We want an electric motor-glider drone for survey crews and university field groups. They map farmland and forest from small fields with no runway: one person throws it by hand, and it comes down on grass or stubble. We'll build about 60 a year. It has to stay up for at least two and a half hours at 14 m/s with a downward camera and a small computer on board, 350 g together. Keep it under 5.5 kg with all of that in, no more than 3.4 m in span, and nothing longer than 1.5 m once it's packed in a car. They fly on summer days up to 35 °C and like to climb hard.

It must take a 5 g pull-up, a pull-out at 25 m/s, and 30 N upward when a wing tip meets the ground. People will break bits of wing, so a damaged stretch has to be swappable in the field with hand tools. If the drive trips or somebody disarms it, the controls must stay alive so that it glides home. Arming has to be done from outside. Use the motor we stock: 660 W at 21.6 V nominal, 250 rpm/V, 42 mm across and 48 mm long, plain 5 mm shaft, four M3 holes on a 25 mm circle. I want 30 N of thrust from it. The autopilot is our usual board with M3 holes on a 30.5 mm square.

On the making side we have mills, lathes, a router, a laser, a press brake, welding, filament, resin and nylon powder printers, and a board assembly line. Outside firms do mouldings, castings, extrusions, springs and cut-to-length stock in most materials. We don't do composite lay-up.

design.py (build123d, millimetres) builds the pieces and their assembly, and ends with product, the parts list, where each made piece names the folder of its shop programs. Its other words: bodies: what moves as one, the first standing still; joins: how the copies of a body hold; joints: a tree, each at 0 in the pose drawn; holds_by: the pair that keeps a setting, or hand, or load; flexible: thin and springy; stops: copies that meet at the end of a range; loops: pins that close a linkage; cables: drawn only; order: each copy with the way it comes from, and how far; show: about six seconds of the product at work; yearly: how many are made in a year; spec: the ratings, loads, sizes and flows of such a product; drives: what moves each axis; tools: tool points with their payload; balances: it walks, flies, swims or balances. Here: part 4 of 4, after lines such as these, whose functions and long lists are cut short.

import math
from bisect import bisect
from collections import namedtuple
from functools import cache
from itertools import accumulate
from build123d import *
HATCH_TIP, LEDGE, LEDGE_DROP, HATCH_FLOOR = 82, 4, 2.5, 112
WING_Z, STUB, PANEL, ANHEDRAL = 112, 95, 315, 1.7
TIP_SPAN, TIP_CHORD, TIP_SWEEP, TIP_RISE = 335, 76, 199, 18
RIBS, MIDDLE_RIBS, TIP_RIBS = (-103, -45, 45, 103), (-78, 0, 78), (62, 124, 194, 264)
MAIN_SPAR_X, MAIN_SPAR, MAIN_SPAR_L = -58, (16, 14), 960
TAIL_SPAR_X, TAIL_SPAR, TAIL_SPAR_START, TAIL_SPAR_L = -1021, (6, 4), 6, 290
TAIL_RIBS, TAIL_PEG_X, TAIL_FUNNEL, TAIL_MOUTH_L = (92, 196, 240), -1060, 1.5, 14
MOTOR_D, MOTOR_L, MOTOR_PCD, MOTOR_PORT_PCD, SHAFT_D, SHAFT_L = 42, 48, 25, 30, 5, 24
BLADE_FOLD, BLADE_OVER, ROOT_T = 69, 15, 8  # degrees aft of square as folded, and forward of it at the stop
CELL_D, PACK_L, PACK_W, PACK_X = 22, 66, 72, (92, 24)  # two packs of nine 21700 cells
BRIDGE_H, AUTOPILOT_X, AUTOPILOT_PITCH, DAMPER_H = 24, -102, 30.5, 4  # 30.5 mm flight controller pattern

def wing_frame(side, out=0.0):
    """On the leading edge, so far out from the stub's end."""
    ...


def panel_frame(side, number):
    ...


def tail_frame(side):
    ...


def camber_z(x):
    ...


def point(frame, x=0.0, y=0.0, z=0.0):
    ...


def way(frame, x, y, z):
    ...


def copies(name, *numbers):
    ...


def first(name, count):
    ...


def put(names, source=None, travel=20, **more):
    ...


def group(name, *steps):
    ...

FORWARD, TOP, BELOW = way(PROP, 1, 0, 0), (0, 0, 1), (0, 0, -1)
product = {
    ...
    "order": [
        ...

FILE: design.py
        put("@sled", path=[[7, 0, 0], [0, 0, 30], [86, 0, 0], [0, 0, 115]]), put(copies("Tray screw", 5, 6), TOP, 130),
        put("Arming socket-1", path=[[0, -27, 0], [30, 0, 0], [0, 0, 95]]), put("Main fuse-1", path=[[0, -25, 0], [0, 0, 95]]),
        group("camera", put("Camera bracket-1"), put("Camera window-1", BELOW), put("Camera-1", TOP), put(first("Camera screw", 2), TOP)),
        put("@camera", BELOW, 50), put(first("Bracket screw", 2), BELOW, 25),
        *[step for n, x in enumerate(PACK_X, 1) for step in (
            group(f"pack {n}", put(f"Battery pack-{n}"), put(f"Foam pad-{n}", BELOW)),
            put(f"@pack {n}", path=[[PACK_X[1] - x, 0, 0]] * (n == 1) + [[0, 0, 14.5], [-PACK_X[1], 0, 0], [0, 0, 110]]), put(f"Battery strap-{n}", in_place="wound"))],
        group("front hatch", put("Front hatch-1"), put("Hatch insert-2", TOP)),
        put("@front hatch", turn={"at": [HATCH_TIP, 0, 143], "axis": [0, 1, 0], "angle": 16}, path=[[-30, 0, 13], [0, 0, 40]]), put(first("Hatch screw", 2), TOP),
        put("Rear hatch-1", TOP), put(first("Rear hatch screw", 2), TOP), put("Arming plug-1", (0, 1, 0)),
    ],
    "show": [
        {"move": {"propeller": 180, "blade 1": BLADE_FOLD, "blade 2": BLADE_FOLD}, "seconds": 0.8},
        {"move": {"propeller": 720, "left ruddervator": 20, "right ruddervator": 20}, "seconds": 1.2, "steady": True},
        {"move": {"propeller": 1440, "left aileron": 20, "right aileron": -15, "left ruddervator": -20}, "seconds": 1.2, "steady": True},
        {"move": {"propeller": 2160, "left aileron": -15, "right aileron": 20, "left ruddervator": 20, "right ruddervator": -20}, "seconds": 1.2, "steady": True},
        {"move": {"blade 1": 0, "blade 2": 0, "left aileron": 0, "right aileron": 0, "left ruddervator": 0, "right ruddervator": 0}, "seconds": 0.8},
        {"move": {"left flap": -70, "right flap": -70, "left aileron": 17, "right aileron": 17}, "seconds": 1.2},
    ],
    "spec": {
        "grams": 4000,
        "size": [1362, 3060, None], "volts": 21.6, "watts": 660,
        "mates": [["Motor bulkhead-1", f"PCD {MOTOR_PCD}"], ["Autopilot bridge-1", f"holes {AUTOPILOT_PITCH}"]],
        "loads": [
            {"on": "Yoke-1", "newtons": 30, "way": FORWARD},
            {"on": "Main spar-1", "newtons": 65, "way": TOP, "at": point(panel_frame(1, 1), MAIN_SPAR_X, RIBS[3], camber_z(MAIN_SPAR_X))},
            {"on": "Left stabiliser-1", "newtons": 14, "way": way(tail_frame(1), 0, 0, -1), "at": point(tail_frame(1), TAIL_SPAR_X, TAIL_RIBS[1], 6)},
            {"on": "Left winglet-1", "newtons": 30, "way": TOP, "at": point(wing_frame(1, 3 * PANEL + TIP_SPAN), -TIP_SWEEP - 80, 140, TIP_RISE - 71)},
        ],
    },
}
